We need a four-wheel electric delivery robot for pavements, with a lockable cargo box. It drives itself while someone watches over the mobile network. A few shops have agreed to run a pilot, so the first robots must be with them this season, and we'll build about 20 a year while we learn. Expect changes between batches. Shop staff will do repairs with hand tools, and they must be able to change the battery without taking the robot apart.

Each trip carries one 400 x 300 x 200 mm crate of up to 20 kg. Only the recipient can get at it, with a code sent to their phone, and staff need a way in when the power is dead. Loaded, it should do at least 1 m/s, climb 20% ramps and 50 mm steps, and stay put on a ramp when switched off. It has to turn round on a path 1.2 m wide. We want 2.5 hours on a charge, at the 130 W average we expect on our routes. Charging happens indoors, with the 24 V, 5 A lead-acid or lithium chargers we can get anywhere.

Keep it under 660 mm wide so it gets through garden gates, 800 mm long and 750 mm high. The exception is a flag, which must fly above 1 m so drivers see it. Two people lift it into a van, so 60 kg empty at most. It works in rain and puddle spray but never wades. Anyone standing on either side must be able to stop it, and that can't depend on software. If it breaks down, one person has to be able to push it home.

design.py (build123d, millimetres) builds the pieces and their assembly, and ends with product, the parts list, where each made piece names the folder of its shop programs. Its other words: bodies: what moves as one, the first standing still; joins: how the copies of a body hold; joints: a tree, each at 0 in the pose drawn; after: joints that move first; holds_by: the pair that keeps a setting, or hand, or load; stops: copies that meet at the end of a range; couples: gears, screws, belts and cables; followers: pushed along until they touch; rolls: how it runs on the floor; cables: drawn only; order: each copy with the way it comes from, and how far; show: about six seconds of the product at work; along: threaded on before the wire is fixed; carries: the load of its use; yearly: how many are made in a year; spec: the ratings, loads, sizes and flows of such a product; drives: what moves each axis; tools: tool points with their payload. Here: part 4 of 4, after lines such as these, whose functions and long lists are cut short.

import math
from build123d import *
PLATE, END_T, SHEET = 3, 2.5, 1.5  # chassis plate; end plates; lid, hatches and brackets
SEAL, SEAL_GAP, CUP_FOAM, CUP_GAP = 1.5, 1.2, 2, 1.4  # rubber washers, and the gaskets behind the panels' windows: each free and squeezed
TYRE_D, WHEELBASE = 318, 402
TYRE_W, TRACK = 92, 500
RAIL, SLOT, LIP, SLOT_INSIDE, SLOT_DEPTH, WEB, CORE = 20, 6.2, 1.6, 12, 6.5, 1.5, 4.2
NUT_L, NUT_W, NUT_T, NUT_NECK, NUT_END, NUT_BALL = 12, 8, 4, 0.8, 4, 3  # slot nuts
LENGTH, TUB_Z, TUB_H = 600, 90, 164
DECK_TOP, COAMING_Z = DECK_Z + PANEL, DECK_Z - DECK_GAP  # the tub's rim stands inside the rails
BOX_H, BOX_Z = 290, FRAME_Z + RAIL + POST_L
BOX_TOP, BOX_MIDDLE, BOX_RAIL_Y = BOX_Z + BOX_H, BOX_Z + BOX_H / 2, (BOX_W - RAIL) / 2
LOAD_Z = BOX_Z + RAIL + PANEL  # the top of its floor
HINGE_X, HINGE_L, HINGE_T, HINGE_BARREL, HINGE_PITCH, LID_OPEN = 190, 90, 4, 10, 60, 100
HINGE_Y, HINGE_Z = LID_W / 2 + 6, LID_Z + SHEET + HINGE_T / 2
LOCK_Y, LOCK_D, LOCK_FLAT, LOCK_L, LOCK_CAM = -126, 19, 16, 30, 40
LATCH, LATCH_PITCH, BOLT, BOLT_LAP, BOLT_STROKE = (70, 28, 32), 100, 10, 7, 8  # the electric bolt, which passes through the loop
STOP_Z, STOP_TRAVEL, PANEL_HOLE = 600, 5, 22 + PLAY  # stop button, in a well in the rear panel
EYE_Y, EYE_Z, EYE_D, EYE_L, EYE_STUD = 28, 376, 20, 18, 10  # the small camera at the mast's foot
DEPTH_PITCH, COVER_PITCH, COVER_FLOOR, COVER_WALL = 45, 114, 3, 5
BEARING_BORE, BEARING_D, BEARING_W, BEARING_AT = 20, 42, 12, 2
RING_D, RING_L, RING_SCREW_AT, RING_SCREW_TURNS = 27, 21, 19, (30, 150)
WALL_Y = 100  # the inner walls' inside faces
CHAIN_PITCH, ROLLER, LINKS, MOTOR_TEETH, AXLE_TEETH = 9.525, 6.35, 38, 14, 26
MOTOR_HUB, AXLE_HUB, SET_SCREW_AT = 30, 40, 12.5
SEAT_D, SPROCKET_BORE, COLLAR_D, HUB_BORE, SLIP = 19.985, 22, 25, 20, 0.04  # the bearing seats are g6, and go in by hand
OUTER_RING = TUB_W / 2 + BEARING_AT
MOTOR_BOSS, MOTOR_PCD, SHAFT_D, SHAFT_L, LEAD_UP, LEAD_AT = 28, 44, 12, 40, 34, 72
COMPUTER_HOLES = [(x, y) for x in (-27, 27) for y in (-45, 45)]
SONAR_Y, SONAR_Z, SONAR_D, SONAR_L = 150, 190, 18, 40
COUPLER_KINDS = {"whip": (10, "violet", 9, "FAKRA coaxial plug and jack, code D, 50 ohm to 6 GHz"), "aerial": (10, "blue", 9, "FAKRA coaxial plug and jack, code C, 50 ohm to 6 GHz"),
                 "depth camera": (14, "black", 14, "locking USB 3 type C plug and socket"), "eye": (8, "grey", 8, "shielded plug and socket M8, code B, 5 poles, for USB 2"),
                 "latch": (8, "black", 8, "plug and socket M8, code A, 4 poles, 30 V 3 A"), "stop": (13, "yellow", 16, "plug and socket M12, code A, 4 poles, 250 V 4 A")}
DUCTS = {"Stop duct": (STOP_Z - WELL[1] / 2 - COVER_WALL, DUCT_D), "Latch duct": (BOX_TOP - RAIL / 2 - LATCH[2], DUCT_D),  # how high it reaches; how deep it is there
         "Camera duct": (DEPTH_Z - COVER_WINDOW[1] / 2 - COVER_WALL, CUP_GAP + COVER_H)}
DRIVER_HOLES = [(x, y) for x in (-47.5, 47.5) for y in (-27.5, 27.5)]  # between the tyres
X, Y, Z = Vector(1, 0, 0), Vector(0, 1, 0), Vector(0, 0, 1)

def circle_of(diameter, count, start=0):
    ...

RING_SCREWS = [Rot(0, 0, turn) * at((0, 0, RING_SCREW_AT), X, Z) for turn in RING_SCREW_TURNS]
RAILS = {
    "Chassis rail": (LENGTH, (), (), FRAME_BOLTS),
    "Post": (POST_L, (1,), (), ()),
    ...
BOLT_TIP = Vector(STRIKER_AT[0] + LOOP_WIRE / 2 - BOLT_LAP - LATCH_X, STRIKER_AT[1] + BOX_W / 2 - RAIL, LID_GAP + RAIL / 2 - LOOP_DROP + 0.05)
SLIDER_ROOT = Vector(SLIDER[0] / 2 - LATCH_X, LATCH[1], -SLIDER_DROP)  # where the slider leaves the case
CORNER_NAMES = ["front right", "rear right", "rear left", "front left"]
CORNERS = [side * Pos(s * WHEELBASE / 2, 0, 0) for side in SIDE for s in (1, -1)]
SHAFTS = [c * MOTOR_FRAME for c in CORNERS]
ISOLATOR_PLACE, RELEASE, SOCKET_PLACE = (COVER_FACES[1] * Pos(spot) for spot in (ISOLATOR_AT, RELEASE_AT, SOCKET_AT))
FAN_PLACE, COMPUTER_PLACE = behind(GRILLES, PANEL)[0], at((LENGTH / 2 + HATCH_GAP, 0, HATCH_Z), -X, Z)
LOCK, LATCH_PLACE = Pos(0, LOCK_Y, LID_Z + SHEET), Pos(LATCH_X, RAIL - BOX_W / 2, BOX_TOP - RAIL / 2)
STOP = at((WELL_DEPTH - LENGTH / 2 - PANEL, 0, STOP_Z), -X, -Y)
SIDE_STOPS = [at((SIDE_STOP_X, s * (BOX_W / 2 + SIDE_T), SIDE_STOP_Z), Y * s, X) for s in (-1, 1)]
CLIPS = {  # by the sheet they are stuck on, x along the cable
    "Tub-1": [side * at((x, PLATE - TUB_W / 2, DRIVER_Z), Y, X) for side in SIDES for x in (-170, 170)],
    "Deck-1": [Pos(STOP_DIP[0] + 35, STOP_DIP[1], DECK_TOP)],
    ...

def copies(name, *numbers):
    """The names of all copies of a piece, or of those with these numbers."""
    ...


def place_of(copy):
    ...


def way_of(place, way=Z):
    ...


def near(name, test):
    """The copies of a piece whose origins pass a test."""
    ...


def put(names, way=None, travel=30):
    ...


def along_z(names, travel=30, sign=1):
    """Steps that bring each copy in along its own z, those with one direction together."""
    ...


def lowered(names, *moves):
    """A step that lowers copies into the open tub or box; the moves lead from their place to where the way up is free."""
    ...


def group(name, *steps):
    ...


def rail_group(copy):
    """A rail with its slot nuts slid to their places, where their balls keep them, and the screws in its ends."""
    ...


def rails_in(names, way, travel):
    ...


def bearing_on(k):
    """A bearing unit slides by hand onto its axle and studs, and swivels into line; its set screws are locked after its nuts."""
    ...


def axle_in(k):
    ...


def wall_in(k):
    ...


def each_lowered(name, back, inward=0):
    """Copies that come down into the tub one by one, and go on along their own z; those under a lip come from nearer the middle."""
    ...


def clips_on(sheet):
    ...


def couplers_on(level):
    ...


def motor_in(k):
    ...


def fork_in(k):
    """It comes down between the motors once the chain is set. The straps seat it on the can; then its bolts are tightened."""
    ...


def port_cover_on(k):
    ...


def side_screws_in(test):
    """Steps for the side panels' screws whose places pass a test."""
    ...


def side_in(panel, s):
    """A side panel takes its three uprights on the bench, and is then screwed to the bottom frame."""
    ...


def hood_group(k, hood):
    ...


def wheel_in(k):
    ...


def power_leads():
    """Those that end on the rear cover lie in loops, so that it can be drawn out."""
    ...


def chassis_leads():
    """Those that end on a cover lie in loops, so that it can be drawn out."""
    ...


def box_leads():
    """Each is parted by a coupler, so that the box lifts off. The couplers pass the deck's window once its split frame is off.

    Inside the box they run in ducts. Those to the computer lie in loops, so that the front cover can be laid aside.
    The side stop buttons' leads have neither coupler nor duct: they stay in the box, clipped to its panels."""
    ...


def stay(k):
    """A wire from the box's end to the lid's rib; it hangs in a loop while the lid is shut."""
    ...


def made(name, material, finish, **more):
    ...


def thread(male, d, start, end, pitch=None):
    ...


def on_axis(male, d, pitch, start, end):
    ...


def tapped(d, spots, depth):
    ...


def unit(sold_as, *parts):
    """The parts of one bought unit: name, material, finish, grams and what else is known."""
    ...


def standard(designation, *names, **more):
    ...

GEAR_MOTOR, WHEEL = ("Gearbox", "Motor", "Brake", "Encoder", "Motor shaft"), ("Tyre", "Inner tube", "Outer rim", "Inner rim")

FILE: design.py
ON_AXLE = ("Axle", "Axle sprocket", "Axle set screw", "Sprocket key", "Hub key", "Spacer", "Hub", "End disc", "Hub screw", *WHEEL)
ON_SHAFT = ("Motor shaft", "Motor sprocket", "Motor key", "Motor set screw")
EACH = list(enumerate(CORNER_NAMES, 1))
SHEET_ALLOY, PALE, WHITE, BLACK = "aluminium 5052-H32", "#d3cdbd paint", "#e6e7ea paint", "blackened steel"
SOFT, PATCH, SEALING = {"flexible": True}, " with locking patch", " with locking and sealing patch"
PIN = " and pin-in-hex socket"  # for the box's outer screws

product = {
    "name": "Four-wheel delivery robot",
    "yearly": 20,
    "pieces": {
        **{k: v for name in ("Tub", "Front plate", "Rear plate", "Front cover", "Rear cover", "Gusset") for k, v in made(name, SHEET_ALLOY, PALE).items()},
        **{k: v for name in ("Bearing wall", "Battery tray", "Clamp bar", "Electronics tray", "Power tray", "Tail fork", "Deck", "Deck hatch", "Box floor", "Floor hatch", "Lid rib", "Cross rib", "Stop guard")
           for k, v in made(name, SHEET_ALLOY, "aluminium").items()},
        **{k: v for name in ("Right panel", "Left panel", "Front panel", "Rear panel", "Lid", "Camera bracket", "Aerial bracket") for k, v in made(name, SHEET_ALLOY, WHITE).items()},
        **{k: v for name in RAILS for k, v in made(name, "aluminium 6063-T6", "aluminium").items()},
        **made("Motor plate", "aluminium 6061-T6", "aluminium"),
        **made("Whip clamp", "aluminium 6061-T6", WHITE), **made("Hub", "aluminium 7075-T6", "#4a4036 anodised aluminium"),
        **made("Axle", "steel C45", "zinc steel"), **made("End disc", "steel C45", "zinc steel"), **made("Spacer", "stainless steel 303", "stainless steel"),
        **made("Tray pad", "rubber EPDM", "black rubber"), **made("Driver pad", "silicone", "grey silicone"),
        **{k: v for name in ("Deck gasket", "Deck hatch gasket", "Lid gasket", "Hatch gasket", "Camera gasket", "Well gasket", "Vent filter", "Bar pad", "Side pad")
           for k, v in made(name, "foam", "grey foam").items()},
        **{k: v for name in ("Camera cover", "Vent hood", "Intake hood", "Side guard", *DUCTS) for k, v in made(name, "PETG", "black plastic").items()},
        **made("Stop well", "PETG", "yellow plastic"), **made("Control board", "FR4", "green"),
        **made("Port cover", SHEET_ALLOY, PALE), **made("Port gasket", "foam", "grey foam"),
        **unit("pneumatic wheel 4.10/3.50-6, 318 x 92, two-part steel rim for five M8 on PCD 100, 135 kg",
               ("Tyre", "rubber", "black rubber", 1050), ("Inner tube", "butyl rubber", "black rubber", 170),
               ("Outer rim", "mild steel", WHITE, 380), ("Inner rim", "mild steel", WHITE, 380)),
        **unit("planetary gear motor 56 mm, 24 V 120 W, 26:1, 135 rpm, 6 N m at 5.8 A, 15 N m peak, with thermal cut-out, 0.5 N m spring brake and Hall encoder",
               ("Gearbox", "steel and zinc", "steel", 600, {"threads": tapped(5, [tuple(p.position)[:2] for p in circle_of(MOTOR_PCD, 4, 45)], -10)}),
               ("Motor", "zinc steel", "black paint", 800), ("Brake", "steel", "zinc steel", 180), ("Encoder", "pa6", "black plastic", 25), ("Motor shaft", "steel C45", "steel", 60)),
        **unit(f"sprocket 06B-1, {MOTOR_TEETH} teeth, bore {SHAFT_D}, keyway 4",
               ("Motor sprocket", "steel C45", "steel", 135, {"threads": [thread(False, 5, (0, MOTOR_HUB / 2, SET_SCREW_AT), (0, SHAFT_D / 2, SET_SCREW_AT))]})),
        **unit(f"sprocket 06B-1, {AXLE_TEETH} teeth, bore {SPROCKET_BORE}, keyway 6",
               ("Axle sprocket", "steel C45", "steel", 305, {"threads": [thread(False, 5, (0, AXLE_HUB / 2, SET_SCREW_AT), (0, SPROCKET_BORE / 2, SET_SCREW_AT))]})),
        **unit(f"roller chain 06B-1, simplex, {LINKS} pitches", ("Chain", "steel", "grey steel", 148)),
        **unit("oval flanged bearing unit KFL004, self-aligning, sealed, shaft 20, bolts 71 apart, 9.4 kN", ("Bearing housing", "zinc die-cast", "zinc", 95),
               ("Outer ring", "bearing steel 100Cr6 with rubber seals", "bright steel", 42),
               ("Inner ring", "bearing steel 100Cr6", "bright steel", 33, {"threads": [thread(False, 5, *[(hole * Pos(0, 0, d / 2)).position for d in (RING_D, BEARING_BORE)]) for hole in RING_SCREWS]})),
        **standard("parallel key DIN6885 A 6 x 6 x 20, steel C45", "Sprocket key", "Hub key", material="steel C45", finish="bright steel", grams=5.3),
        **standard("parallel key DIN6885 A 4 x 4 x 20, steel C45", "Motor key", material="steel C45", finish="bright steel", grams=2.4),
        **unit("sealed lead-acid battery 12 V 22 Ah, 181 x 77 x 167, flat top, M5 flag terminals in corner pockets", ("Battery", "ABS", "black plastic", 6300)),
        **unit("dual brushed motor driver 24 V, 2 x 25 A, current limit in each channel, two-way serial port, on a heat spreader",
               ("Motor driver", "aluminium", "black anodised aluminium", 150, {"threads": tapped(3, DRIVER_HOLES, 6)})),
        **unit("fanless computer 12 V 12 W with 5 V serial port, LTE modem and satellite receiver",
               ("Computer", "aluminium", "dark grey paint", 300, {"threads": tapped(4, COMPUTER_HOLES, 8)})),
        **unit("covered fuse block 32 V: MIDI fuse 60 A, blade fuse 7.5 A fed from it, separate blade fuse 5 A", ("Fuse holder", "pa6", "black plastic", 95)),
        **unit("axial fan 60 x 60 x 25, 24 V 2 W, 38 m3/h, brushless, closed corners", ("Fan frame", "pbt, glass-filled", "black plastic", 38), ("Fan rotor", "pbt, glass-filled", "dark grey plastic", 26)),
        **unit("key-operated selector 22 mm, 2 positions, key comes out only at 0, 1 NO + 1 NC, 24 V 3 A, IP65", ("Release body", "pa6", "black plastic", 14, {"threads": on_axis(True, 22, 1.5, -2, -13)}),
               ("Release lock", "zinc alloy", "chrome", 12), ("Release nut", "pa6", "grey plastic", 4, {"threads": on_axis(False, 22, 1.5, 0, 6)}), ("Release contacts", "pa6", "grey plastic", 31)),
        **unit("DC contactor 100 A, coil 24 V 4 W", ("Contactor", "pa6", "grey plastic", 190)),
        **unit("battery isolator switch 100 A 48 V, panel hole 22, IP67", ("Isolator body", "pa6", "black plastic", 85, {"threads": on_axis(True, 22, 1.5, -PLATE, 13)}),
               ("Isolator nut", "pa6", "black plastic", 3, {"threads": on_axis(False, 22, 1.5, 0, 5)}), ("Isolator knob", "pa6", "red plastic", 12)),
        **unit("round charging socket M16 x 1, three female contacts, 60 V 10 A, IP67 unmated", ("Charging socket", "zinc alloy", "nickel", 12, {"threads": on_axis(True, 16, 1, -PLATE, 9)}),
               ("Socket nut", "brass", "nickel", 1.4, {"threads": on_axis(False, 16, 1, 0, 2)})),
        **unit("ultrasonic range sensor M18, 5 V 15 mA, 0.2 to 4 m, IP67", ("Ultrasonic sensor", "pa6", "black plastic", 20, {"threads": on_axis(True, SONAR_D, 1, 0, -SONAR_L)}),
               ("Sensor nut", "pa6", "black plastic", 2, {"threads": on_axis(False, SONAR_D, 1, 0, 4)})),
        **unit("stereo depth camera with inertial unit, USB 5 V 2.5 W, IP65",
               ("Depth camera", "aluminium", "dark grey paint", 95, {"threads": tapped(3, [(s * DEPTH_PITCH / 2, 0) for s in (-1, 1)], 6)})),
        **unit("bullet camera 20 mm, USB 5 V 1 W, IP67", ("Mast camera", "aluminium", WHITE, 20, {"threads": on_axis(True, EYE_STUD, 1, 0, -8)}),
               ("Camera nut", "brass", "nickel", 2, {"threads": on_axis(False, EYE_STUD, 1, 0, 3)})),
        **unit("active GNSS patch aerial 3.3 V 10 mA, self-adhesive, IP67", ("Aerial", "ASA", "light grey plastic", 10)),
        **unit("latching mushroom stop switch for a 22.3 hole, two opening contacts 24 V 3 A, IP65", ("Stop button body", "pa6", "yellow plastic", 14, {"threads": on_axis(True, 22, 1.5, -0.5, -13)}),
               ("Stop button head", "pa6", "red plastic", 14), ("Stop button nut", "pa6", "grey plastic", 4, {"threads": on_axis(False, 22, 1.5, 0, 6)}),
               ("Stop button contacts", "pa6", "grey plastic", 28)),
        **unit("torque hinge 90 long for a lid's corner, 2.5 N m, stop at 100 degrees, for M5", ("Fixed leaf", "aluminium", WHITE, 40), ("Moving leaf", "aluminium", WHITE, 48)),
        **unit("cam lock 19 x 30, steel cam 40, key held while open", ("Lock barrel", "zinc die-cast", "chrome", 28, {"threads": on_axis(True, LOCK_D, 1, 0, -LOCK_L)}),
               ("Lock plug", "zinc die-cast", "zinc steel", 34), ("Lock nut", "zinc steel", "zinc steel", 3, {"threads": on_axis(False, LOCK_D, 1, 0, 3)})),
        **unit("electric slam bolt 24 V 6 W, gear motor and return spring, stroke 8 in 0.4 s, draws 40 N, holds 1500 N, steel case, with release slider and a proximity switch for its striker",
               ("Latch body", "mild steel", "zinc steel", 140), ("Latch bolt", "stainless steel 304", "stainless steel", 20), ("Latch slider", "mild steel", "zinc steel", 7)),
        **unit("latch striker, 5 mm loop welded on a plate 96 x 30 x 2, for four M5, 1500 N", ("Striker", "stainless steel 304", "stainless steel", 56)),
        **unit("worm-drive hose clip DIN 3017, 50 to 70, band 9, stainless", ("Tail strap", "stainless steel 304", "stainless steel", 19, SOFT)),
        **unit("push-in duckbill drain grommet for a 12 mm hole, 3 mm panel, NBR", ("Drain valve", "rubber NBR", "black rubber", 2, SOFT)),
        **unit("LTE whip aerial 700 to 2700 MHz in a 6 mm glass-fibre rod, with safety flag", ("Whip", "glass fibre", "light grey plastic", 50), ("Flag", "fabric", "white fabric", 6)),
        **unit("nylon snap bush for a 20 mm hole in a 3 mm panel, bore 17", ("Wall bush", "pa6", "black plastic", 1, SOFT)),
        **unit("split grommet frame 84 x 30 for a 48 x 20 cut-out, with gasket and a slit insert of six holes, IP65", ("Cable entry", "pa6", "black plastic", 40)),
        **{k: v for name, size in (("Socket seal", "21 x 16"), ("Sensor seal", "24 x 18"), ("Lock seal", "23 x 19"), ("Isolator seal", "32 x 22"))
           for k, v in unit(f"flat sealing washer {size} x {SEAL}, EPDM", (name, "rubber EPDM", "black rubber", 0.3)).items()},
        **unit("self-adhesive nylon clip for cable 3 to 4", ("Cable clip", "pa6", "light grey plastic", 0.6)),
        **{k: v for name, (_, colour, grams, kind) in COUPLER_KINDS.items()
           for k, v in unit(f"in-line {kind}, IP67, in a self-adhesive holder", (f"{name.capitalize()} coupler", "pa6", f"{colour} plastic", grams)).items()},
        **unit("crimped eye for M5 on a stainless wire stay 2 x 480", ("Stay eye", "stainless steel 304", "stainless steel", 1.6)),
        **standard("blind self-clinching nut M5 with a closed end, for a 6.4 hole", "Frame nut", "Deck hatch nut",
                   material="mild steel", finish="zinc steel", grams=2.6, threads=on_axis(False, 5, 0.8, -0.9, 8)),
        **standard("slit rubber grommet for an 18 mm hole, 18 x 8, 1.2 mm panel", "Floor grommet", material="rubber", finish="black rubber", grams=1.7, **SOFT),
        **unit("T-slot nut for profile 20, slot 6, M5, drop-in with sprung ball, steel", ("Slot nut", "mild steel", "zinc steel", 2.3, {"threads": on_axis(False, 5, 0.8, NUT_NECK, -NUT_T)})),
        **unit("large washer ISO7093 M5, 15 x 1, zinc steel", ("Frame washer", "mild steel", "zinc steel", 1.2)),
        **standard("hex flange bolt M6 x 10, class 8.8, zinc plated, DIN 6921" + PATCH, "Motor plate bolt", "Fork bolt",
                   material="steel, class 8.8", finish="zinc steel", grams=7.1, threads=on_axis(True, 6, 1, -2, -10)),
        **standard("ISO7380 M5x6" + PATCH + PIN, "Side screw", "Panel screw", finish=BLACK),
        **standard("ISO7380 M5x6" + PATCH, "Floor screw", "Mast screw", "Deck screw", "Guard screw", "Stay screw", "Bracket screw", finish=BLACK),
        **standard("ISO7380 M5x8" + PATCH, "Bar screw", "Gusset screw", "Latch screw", "Floor hatch screw", "Duct screw", "Side guard screw"), **standard("ISO7380 M5x10" + PATCH, "Deck hatch screw"),
        **standard("ISO7380 M5x12" + PATCH, "Rail screw"), **standard("ISO7380 M5x20" + PATCH, "Clamp screw"),
        **standard("ISO7380 M5x30" + PATCH, "Frame screw", "Post screw"), **standard("ISO7380 M5x20" + SEALING, "Entry screw"),
        **standard("ISO7380 M3x8" + PATCH, "Driver screw", "Camera screw"), **standard("ISO7380 M3x6" + PATCH, "Board screw"),
        **standard("ISO7380 M4x8" + SEALING, "Computer screw"), **standard("ISO7380 M4x8" + SEALING + PIN, "Cover screw"), **standard("ISO10642 M5x10" + PATCH + PIN, "Hinge screw"),
        **standard("ISO7380 M4x10" + PATCH, "Hood screw"), **standard("ISO7380 M4x35" + PATCH, "Fan screw"),
        **standard("ISO10642 M5x16" + SEALING + PIN, "Lid screw"), **standard("NYLON M5", "Lid washer"),  # together they seal the hinges' holes in the lid
        **standard("ISO10642 M5x16" + PATCH, "Motor screw"), **standard("ISO4762 M8x20" + PATCH, "Hub screw"),
        **standard("ISO4026 M5x8" + PATCH, "Axle set screw", "Motor set screw"), **standard("ISO4026 M5x5" + PATCH, "Ring set screw"), **standard("ISO4026 M4x5" + PATCH, "Whip set screw"),
        **standard("ISO4017 M8x20", "Wheel bolt", finish="zinc steel"), **standard("ISO7040 M8", "Wheel nut", "Bearing nut"),
        **standard("STUD M8x25", "Bearing stud"), **standard("ISO7089 M8", "Bearing washer"),
        **standard("ISO7040 M5", "Wall nut", "End nut", "Tray nut", "Power nut", "Hatch nut", "Port nut", "Lid nut", "Rib nut", "Stay nut", "Striker nut"),
        **standard("ISO7089 M5", "Wall shim"),  # shims are picked to fill the welded tub's gap
        **standard("STUD M5x15", "Floor stud", "Power stud", "End stud", "Port stud"), **standard("STUD M5x18", "Hatch stud"), **standard("STUD M5x12", "Tray stud"), **standard("STUD M5x12", "Lid stud", finish=WHITE),
        **standard("CLINCH M5", "Bar nut", "Entry nut"), **standard("CLINCH M6", "Fork nut"), **standard("STANDOFF M3x8", "Standoff"), **standard("INSERT M4x6", "Insert"),
    },
    "bodies": {
        "frame": ["Tub-1"],
        **{f"{name} wheel": [f"{part}-{k}" for part in ON_AXLE] + copies("Inner ring", k, k + 4) + copies("Ring set screw", 2 * k - 1, 2 * k, 2 * k + 7, 2 * k + 8)
           + [copy for part in ("Wheel bolt", "Wheel nut") for copy in copies(part, *range(5 * k - 4, 5 * k + 1))] for k, name in EACH},
        **{f"{name} motor": [f"{part}-{k}" for part in ON_SHAFT] for k, name in EACH},
        "lid": [copy for name in ("Lid", "Moving leaf", "Lid screw", "Lid washer", "Lid nut", "Lid stud", "Lid rib", "Cross rib", "Rib nut", "Stay nut", "Lock seal", "Lock barrel", "Lock nut",
                                  "Striker", "Striker nut") for copy in copies(name)] + copies("Stay eye", 1, 2),
        "lock": ["Lock plug-1"], "stop button": ["Stop button head-1"], "right stop button": ["Stop button head-2"], "left stop button": ["Stop button head-3"], "isolator": ["Isolator knob-1"],
        "latch": ["Latch bolt-1"], "latch slider": ["Latch slider-1"], "brake release": ["Release lock-1"], "fan": ["Fan rotor-1"],
    },
    "joins": [
        ["Front plate-1", "Tub-1", "weld"], ["Rear plate-1", "Tub-1", "weld"],  # TIG, from outside, all round and dressed flat at the rim
        # Studs, nuts and standoffs are clinched: the sheet flows into an undercut and shuts the hole
        *[[part, "Tub-1", "press"] for name in ("Floor stud", "Tray stud", "Frame nut") for part in copies(name)],
        *[[f"End stud-{k}", "Front plate-1" if k < 3 else "Rear plate-1", "press"] for k in range(1, 5)],
        *[[f"{name}-{k}", "Front plate-1" if k < 5 else "Rear plate-1", "press"] for name in ("Hatch stud", "Port stud") for k in range(1, 9)],
        *[[f"Bearing stud-{k}", "Tub-1" if k < 9 else f"Bearing wall-{(k - 5) // 4}", "press"] for k in range(1, 17)],
        *[[stud, "Lid-1", "press"] for stud in copies("Lid stud")], *[[f"Bar nut-{k}", f"Bearing wall-{k}", "press"] for k in (1, 2)],
        *[[standoff, "Electronics tray-1", "press"] for standoff in copies("Standoff")], *[[nut, "Deck-1", "press"] for nut in copies("Entry nut")],
        *[[stud, "Power tray-1", "press"] for stud in copies("Power stud")], *[[nut, "Deck-1", "press"] for nut in copies("Deck hatch nut")],
        *[[f"Fork nut-{k}", "Bearing wall-2" if k < 5 else "Bearing wall-1", "press"] for k in range(1, 9)],
        *[[f"Tail strap-{k}", f"{part}-{(k + 1) // 2}", "clamp"] for k in range(1, 9) for part in ("Motor", "Tail fork")],
        # Knurled and melted in
        *[[insert, host, "press"] for insert, host in zip(copies("Insert"), ["Camera cover-1"] * 2 + ["Stop well-1"] * 2 + ["Intake hood-1"] * 4 + ["Vent hood-1"] * 4)],
        # A flange sealant that parts by hand once the nuts or screws are off
        *[[f"Bearing housing-{k}", "Tub-1", "glue"] for k, _ in EACH], ["Intake hood-1", "Deck-1", "glue"], ["Vent hood-1", "Front plate-1", "glue"],
        *[[f"Wall bush-{k}", f"Bearing wall-{(k + 1) // 2}", "snap"] for k in range(1, 5)], *[[grommet, "Box floor-1", "snap"] for grommet in copies("Floor grommet")],
        *[[valve, "Tub-1", "snap"] for valve in copies("Drain valve")],
        # Self-adhesive, or on structural tape
        ["Battery tray-1", "Tub-1", "glue"], *[[angle, "Lid-1", "glue"] for angle in ["Lid rib-1", *copies("Cross rib")]], ["Deck gasket-1", "Deck-1", "glue"],
        ["Hatch gasket-1", "Front cover-1", "glue"], ["Hatch gasket-2", "Rear cover-1", "glue"], ["Camera gasket-1", "Camera cover-1", "glue"], ["Well gasket-1", "Stop well-1", "glue"],
        *[[pad, "Battery tray-1", "glue"] for pad in ["Tray pad-1", *copies("Side pad")]], ["Aerial-1", "Aerial bracket-1", "glue"], ["Flag-1", "Whip-1", "glue"],
        *[[pad, "Clamp bar-1", "glue"] for pad in copies("Bar pad")], ["Deck hatch gasket-1", "Deck hatch-1", "glue"], *[[f"Port gasket-{k}", f"Port cover-{k}", "glue"] for k in range(1, 5)],
        ["Stop duct-1", "Rear panel-1", "glue"], ["Latch duct-1", "Right panel-1", "glue"], ["Camera duct-1", "Front panel-1", "glue"],
        *[["Lid gasket-1", bar, "glue"] for bar in copies("Box rail", 3, 4) + copies("Box cross rail", 5, 6)],
        *[[clip, sheet, "glue"] for sheet in CLIPS for clip in clips_on(sheet)],
        *[[coupler, sheet, "glue"] for sheet, level in (("Deck-1", DECK_TOP), ("Box floor-1", BOX_Z + RAIL)) for coupler in couplers_on(level)],
    ],
    "joints": [
        *[{"name": f"{name} {what}", "type": "hinge", "on": "frame", "moves": f"{name} {what}", "at": list((places[k - 1] * Pos(0, 0, y)).position), "axis": [0, 1, 0]}
          for what, places, y in (("wheel", CORNERS, OUTER_RING), ("motor", SHAFTS, WALL_Y)) for k, name in EACH],
        {"name": "lid", "type": "hinge", "on": "frame", "moves": "lid", "at": [0, HINGE_Y, HINGE_Z], "axis": [-1, 0, 0], "range": [0, LID_OPEN], "after": {"latch": BOLT_STROKE},
         "holds_by": ["Moving leaf-1", "Fixed leaf-1"]},
        {"name": "lock", "type": "hinge", "on": "lid", "moves": "lock", "at": list(LOCK.position), "axis": [0, 0, 1], "range": [0, 90], "holds_by": ["Lock plug-1", "Lock barrel-1"]},
        {"name": "latch", "type": "slide", "on": "frame", "moves": "latch", "at": list(LATCH_PLACE.position + BOLT_TIP + Z * BOLT / 2), "axis": [1, 0, 0], "range": [0, BOLT_STROKE]},
        {"name": "latch slider", "type": "slide", "on": "frame", "moves": "latch slider", "at": list(LATCH_PLACE.position + SLIDER_ROOT), "axis": [1, 0, 0], "range": [0, BOLT_STROKE]},
        {"name": "brake release", "type": "hinge", "on": "frame", "moves": "brake release", "at": list(RELEASE.position), "axis": [1, 0, 0], "range": [0, 90]},
        {"name": "fan", "type": "hinge", "on": "frame", "moves": "fan", "at": list(FAN_PLACE.position), "axis": [0, 0, 1]},
        {"name": "stop button", "type": "slide", "on": "frame", "moves": "stop button", "at": list(STOP.position), "axis": [1, 0, 0], "range": [0, STOP_TRAVEL]},
        *[{"name": f"{side} stop button", "type": "slide", "on": "frame", "moves": f"{side} stop button", "at": list(place.position), "axis": list(way_of(place, -Z)), "range": [0, STOP_TRAVEL]}
          for side, place in zip(("right", "left"), SIDE_STOPS)],
        {"name": "isolator", "type": "hinge", "on": "frame", "moves": "isolator", "at": list(ISOLATOR_PLACE.position), "axis": [-1, 0, 0], "range": [0, 90]},
    ],
    # The two wire stays come taut as the hinges reach their stops, and take a hand's push off them
    "stops": [{"joint": "lid", "at": LID_OPEN, "between": ["Moving leaf-1", "Fixed leaf-1"]}],
    "followers": [{"joint": "latch slider", "between": ["Latch slider-1", "Lock plug-1"], "toward": -1}],
    "couples": [{"follows": f"{name} motor", "drive": f"{name} wheel", "between": [f"Motor sprocket-{k}", f"Axle sprocket-{k}"], "belt": f"Chain-{k}"} for k, name in EACH],
    # 6 N m (15 at peak) and 135 rpm at the gearbox, through 14 to 26 teeth at 97 %: 4.4 km/h
    "drives": [*[{"joint": f"{name} wheel", "by": [f"Gearbox-{k}", f"Motor shaft-{k}"], "rated": 10.8, "peak": 27, "speed": 436, "brake": True} for k, name in EACH],
               {"joint": "latch", "by": ["Latch body-1", "Latch bolt-1"], "rated": 40, "peak": 40, "speed": 20}],
    "rolls": {"along": [1, 0, 0], "wheels": [[f"{name} wheel", f"Tyre-{k}"] for k, name in EACH]},
    "tools": [{"on": "Floor hatch-1", "at": [0, 0, LOAD_Z + SHEET], "payload_kg": 20}],
    "carries": [{"on": ["Box floor-1", "Floor hatch-1"], "newtons": 200}],
    # Rails
    #   24 V, 60 A: two batteries in series > main fuse > isolator > contactor > both drivers; minus from the front battery to each driver (6 mm2).
    #   24 V, 2.4 A: the contactor's input stud > 5 A blade fuse > control board and its 3 A blade fuse; minus from the battery (1.5 mm2).
    #   12 V, 2 A: the board's converter > computer, which feeds both cameras by USB. 5 V, 1 A: the board's converter > controller, encoders, sonars.
    #   Charger 29 V, 5 A: socket > 7.5 A blade fuse > the main fuse's output; minus to the battery (1.5 mm2).
    # Loads and inputs
    #   Motors: the driver of their side, by a 2.5 mm2 pair. Each channel is set to cut off at 14.5 A (15 N m), and to fall back to 5.8 A after 10 s.
    #   Drivers: a four-core lead each, through optocouplers, so that no motor current finds the board's ground. They report current, voltage and
    #     temperature, stop after 1 s without a command, and show a welded contactor by answering while it is off.
    #   Encoders and brakes (0.29 A each): a six-core lead from each motor's tail to its plug on the board; one transistor opens all four brakes.
    #   Contactor coil and lid latch (0.25 A): a transistor each. The latch's four-core lead also tells that the lid is shut; else the robot doesn't drive.
    #   Stop buttons, three in series: four cores, two channels, both read by the controller. One feeds coil and brakes; the other holds their transistors off when it opens.
    #     After a stop, or its watchdog's reset, the controller waits for the operator's start command.
    #   Brake release: a key switch on three cores, fed behind isolator and stop buttons. It turns the brakes' transistor on without the controller; the isolator
    #     or either stop channel puts the brakes back. Its opening contact breaks the contactor's coil, so the motors stay off until the next start command.
    #     With flat batteries it runs on the charger.
    #   Fan (0.08 A): the board's 24 V. Inlet and outlet stay open without it, with 13 and 7 cm2; IEC 62485-2 asks 3.0 for charging.
    #   Sonars: three-core leads to the board. Computer: a serial lead to the board. Cameras, satellite aerial and LTE whip: their own leads to the computer.
    # The leads end at their terminals: plugs, booted ring lugs and the ties that bundle them are left off
    "cables": power_leads() + chassis_leads() + box_leads() + [stay(1), stay(2)],
    "order": [
        put("Tub-1"), *along_z("Front plate-1"), *along_z("Rear plate-1"), *along_z(copies("Floor stud") + copies("Tray stud") + copies("End stud") + copies("Hatch stud"), sign=-1),
        *each_lowered("Port stud", -30, 20),
        *[lowered(stud, Vector(way_of(place_of(stud))) * -60) for stud in copies("Bearing stud", *range(1, 9))],
        *[lowered(near("Frame nut", lambda p: p.Y * s > 0), Z * -10, Y * -s * 30) for s in (-1, 1)],
        *each_lowered("Driver pad", 40), *each_lowered("Motor driver", 40), *along_z(copies("Driver screw")),
        *[lowered(clip, Vector(way_of(place_of(clip))) * 40) for clip in clips_on("Tub-1")],
        *along_z(copies("Sensor seal")), *along_z(copies("Ultrasonic sensor"), 50), *each_lowered("Sensor nut", 45, 75),
        hood_group(2, "Vent hood-1"), put("@hood 2", X), *along_z(copies("Hood screw")), *along_z(copies("Drain valve"), sign=-1),
        *[step for k, _ in EACH for step in axle_in(k) + bearing_on(k)],
        *each_lowered("Wall shim", 15), *wall_in(1), *wall_in(2), lowered(copies("Wall nut")), *each_lowered("End nut", 12),
        *[step for k, _ in EACH for step in bearing_on(k + 4)],  # each axle is set square within the play of these units' bolt holes
        group("battery tray", put("Battery tray-1"), *along_z("Tray pad-1"), put(copies("Side pad"), Z)), lowered("@battery tray"),
        group("electronics", put("Electronics tray-1"), *along_z(copies("Standoff"), 12, -1)), lowered("@electronics"),
        group("power", put("Power tray-1"), *along_z(copies("Power stud"), sign=-1), *along_z(["Fuse holder-1", "Contactor-1"]), *along_z(copies("Power nut"))), lowered("@power"),
        lowered(copies("Tray nut")),
        *[step for k, _ in EACH for step in motor_in(k)],
        {"put": ["Control board-1"], "path": [[0, 0, 5], [180, 0, 0]]}, lowered(copies("Board screw")),  # through the front hatch, under the motors
        *[step for k, _ in EACH for step in fork_in(k)],
        group("front cover", put("Front cover-1"), *along_z("Hatch gasket-1", sign=-1), *along_z("Computer-1"), *along_z(copies("Computer screw"))), put("@front cover", X, 60),
        group("rear cover", put("Rear cover-1"), *along_z("Hatch gasket-2", sign=-1), *along_z("Isolator seal-1"), *along_z("Isolator body-1", sign=-1), *along_z("Isolator nut-1"),
              *along_z("Isolator knob-1"), *along_z("Socket seal-1"), *along_z("Charging socket-1", sign=-1), *along_z("Socket nut-1"),
              *along_z(["Release body-1", "Release lock-1"]), *along_z("Release nut-1"), *along_z("Release contacts-1", sign=-1)),
        put("@rear cover", -X, 60), *along_z(copies("Hatch nut")),
        *[step for k in range(1, 5) for step in port_cover_on(k)], *along_z(copies("Port nut")),
        lowered(copies("Battery")), group("clamp", put("Clamp bar-1"), *along_z(copies("Bar pad"), sign=-1)), put("@clamp", Z), *along_z(copies("Bar screw")),
        *rails_in(copies("Chassis rail"), Z, 30), *along_z(copies("Frame washer")), *along_z(copies("Frame screw"), 40),
        hood_group(1, "Intake hood-1"),
        group("deck", put("Deck-1"), *along_z(copies("Entry nut") + copies("Deck hatch nut")), *along_z("Deck gasket-1", sign=-1), *along_z(couplers_on(DECK_TOP) + clips_on("Deck-1")),
              put("@hood 1", Z), *along_z(["Fan frame-1", "Fan rotor-1"]), *along_z(copies("Fan screw"), 40)),
        put("@deck", Z, 40), *along_z(copies("Deck screw")), *along_z("Cable entry-1"), *along_z(copies("Entry screw")),
        group("deck hatch", put("Deck hatch-1"), *along_z("Deck hatch gasket-1", sign=-1)), put("@deck hatch", Z), *along_z(copies("Deck hatch screw")),
        *rails_in(copies("Post"), Z, 30), *along_z(copies("Gusset")), *along_z(copies("Gusset screw")),
        *[rail_group(copy) for copy in copies("Box rail")],
        group("bottom frame", put("@box rail-1"), *rails_in(copies("Box cross rail", 1, 2, 3), X, LENGTH), *rails_in(["Box cross rail-4"], -X, 30), put("@box rail-2", X, LENGTH + 20),
              *along_z("Box floor-1"), *along_z(copies("Floor screw")), *along_z(copies("Floor grommet") + couplers_on(BOX_Z + RAIL) + clips_on("Box floor-1")),
              *along_z(["Floor hatch-1", *[f"{name}-1" for name in DUCTS]]), *along_z(copies("Floor hatch screw") + copies("Duct screw"))),
        put("@bottom frame", Z), *along_z(copies("Post screw"), 40), *side_in("Right panel-1", -1), *side_in("Left panel-1", 1),
        group("top frame", put("@box rail-3"), *rails_in(["Box cross rail-5"], X, 30), *rails_in(["Box cross rail-6"], -X, 30), put("@box rail-4", X, LENGTH + 20)), put("@top frame", Z),
        *side_screws_in(lambda p: p.Z > BOX_TOP - RAIL),
        *along_z(copies("Stop button body", 2, 3) + copies("Stop button head", 2, 3), 50), *along_z(copies("Stop button nut", 2, 3)), *along_z(copies("Stop button contacts", 2, 3), sign=-1),
        *along_z(clips_on("Right panel-1") + clips_on("Left panel-1")), *along_z(copies("Side guard"), 60), *along_z(copies("Side guard screw")),
        *along_z("Stop guard-1", 60), *along_z(copies("Guard screw")), put(["Latch body-1", "Latch bolt-1", "Latch slider-1"], Y), *along_z(copies("Latch screw")),
        group("stop well", put("Stop well-1"), *along_z(copies("Insert", 3, 4)), *along_z("Well gasket-1"), *along_z(["Stop button body-1", "Stop button head-1"], 50),
              *along_z("Stop button nut-1"), *along_z("Stop button contacts-1", sign=-1)),
        group("rear", put("Rear panel-1"), put("@stop well", X, 50), *along_z(copies("Cover screw", 3, 4)), *along_z(clips_on("Rear panel-1"))),
        group("depth camera", put("Camera cover-1"), *along_z(copies("Insert", 1, 2)), *along_z("Depth camera-1"), *along_z(copies("Camera screw")), *along_z("Camera gasket-1")),
        group("front", put("Front panel-1"), put("@depth camera", -X), *along_z(copies("Cover screw", 1, 2)), *rails_in(["Mast-1"], X, 30), *along_z(copies("Mast screw")),
              *along_z(clips_on("Front panel-1"))),
        put("@front", X, 40), put("@rear", -X, 90), *along_z(copies("Panel screw")),
        put("Aerial bracket-1", X), *along_z(copies("Bracket screw", 1, 2), 15), *along_z("Aerial-1"),
        group("mast camera", put("Camera bracket-1"), *along_z("Mast camera-1"), *along_z("Camera nut-1")), put("@mast camera", (1, -0.05, 0)), *along_z("Bracket screw-3"),
        put(copies("Whip clamp"), X), *along_z(copies("Clamp screw")), *along_z(["Whip-1", "Flag-1"], 280), *along_z(copies("Whip set screw")),
        # The stays' eyes at the box go on last, with the lid open
        *along_z("Lid gasket-1"), *[lowered(copy, Vector(way_of(place_of(copy))) * 20) for copy in copies("Stay eye", 3, 4) + copies("Stay screw")],
        group("lid", put("Lid-1"), *along_z(copies("Lid stud"), sign=-1), *along_z(["Lid rib-1", *copies("Cross rib"), "Striker-1"], sign=-1),
              *along_z(copies("Stay eye", 1, 2)), *along_z(copies("Stay nut") + copies("Rib nut") + copies("Striker nut")),
              *along_z(copies("Fixed leaf", 1) + copies("Moving leaf", 1), 40), *along_z(copies("Fixed leaf", 2) + copies("Moving leaf", 2), 40),
              *along_z(copies("Lid screw")), *along_z(copies("Lid washer")), *along_z(copies("Lid nut")),
              *along_z("Lock seal-1"), *along_z("Lock barrel-1", 40), *along_z("Lock nut-1", 40), *along_z("Lock plug-1", 40, -1)),
        {"put": ["@lid"], "path": [[-BOLT_STROKE, 0, 0], [0, 0, 60]]}, *along_z(copies("Hinge screw")),
        *[step for k, _ in EACH for step in wheel_in(k)],
    ],
    "show": [{"move": {"roll": 900}, "seconds": 2}, {"move": {"latch": BOLT_STROKE}, "seconds": 0.4}, {"move": {"lid": 95}, "seconds": 1.2},
             {"move": {"lid": 0}, "seconds": 1.2}, {"move": {"latch": 0}, "seconds": 0.4}, {"move": {"roll": 0}, "seconds": 2}],
    "spec": {"grams": 54000, "size": [WHEELBASE + TYRE_D, TRACK + TYRE_W, None], "volts": 24, "watts": 130, "run_hours": 2.5},
}
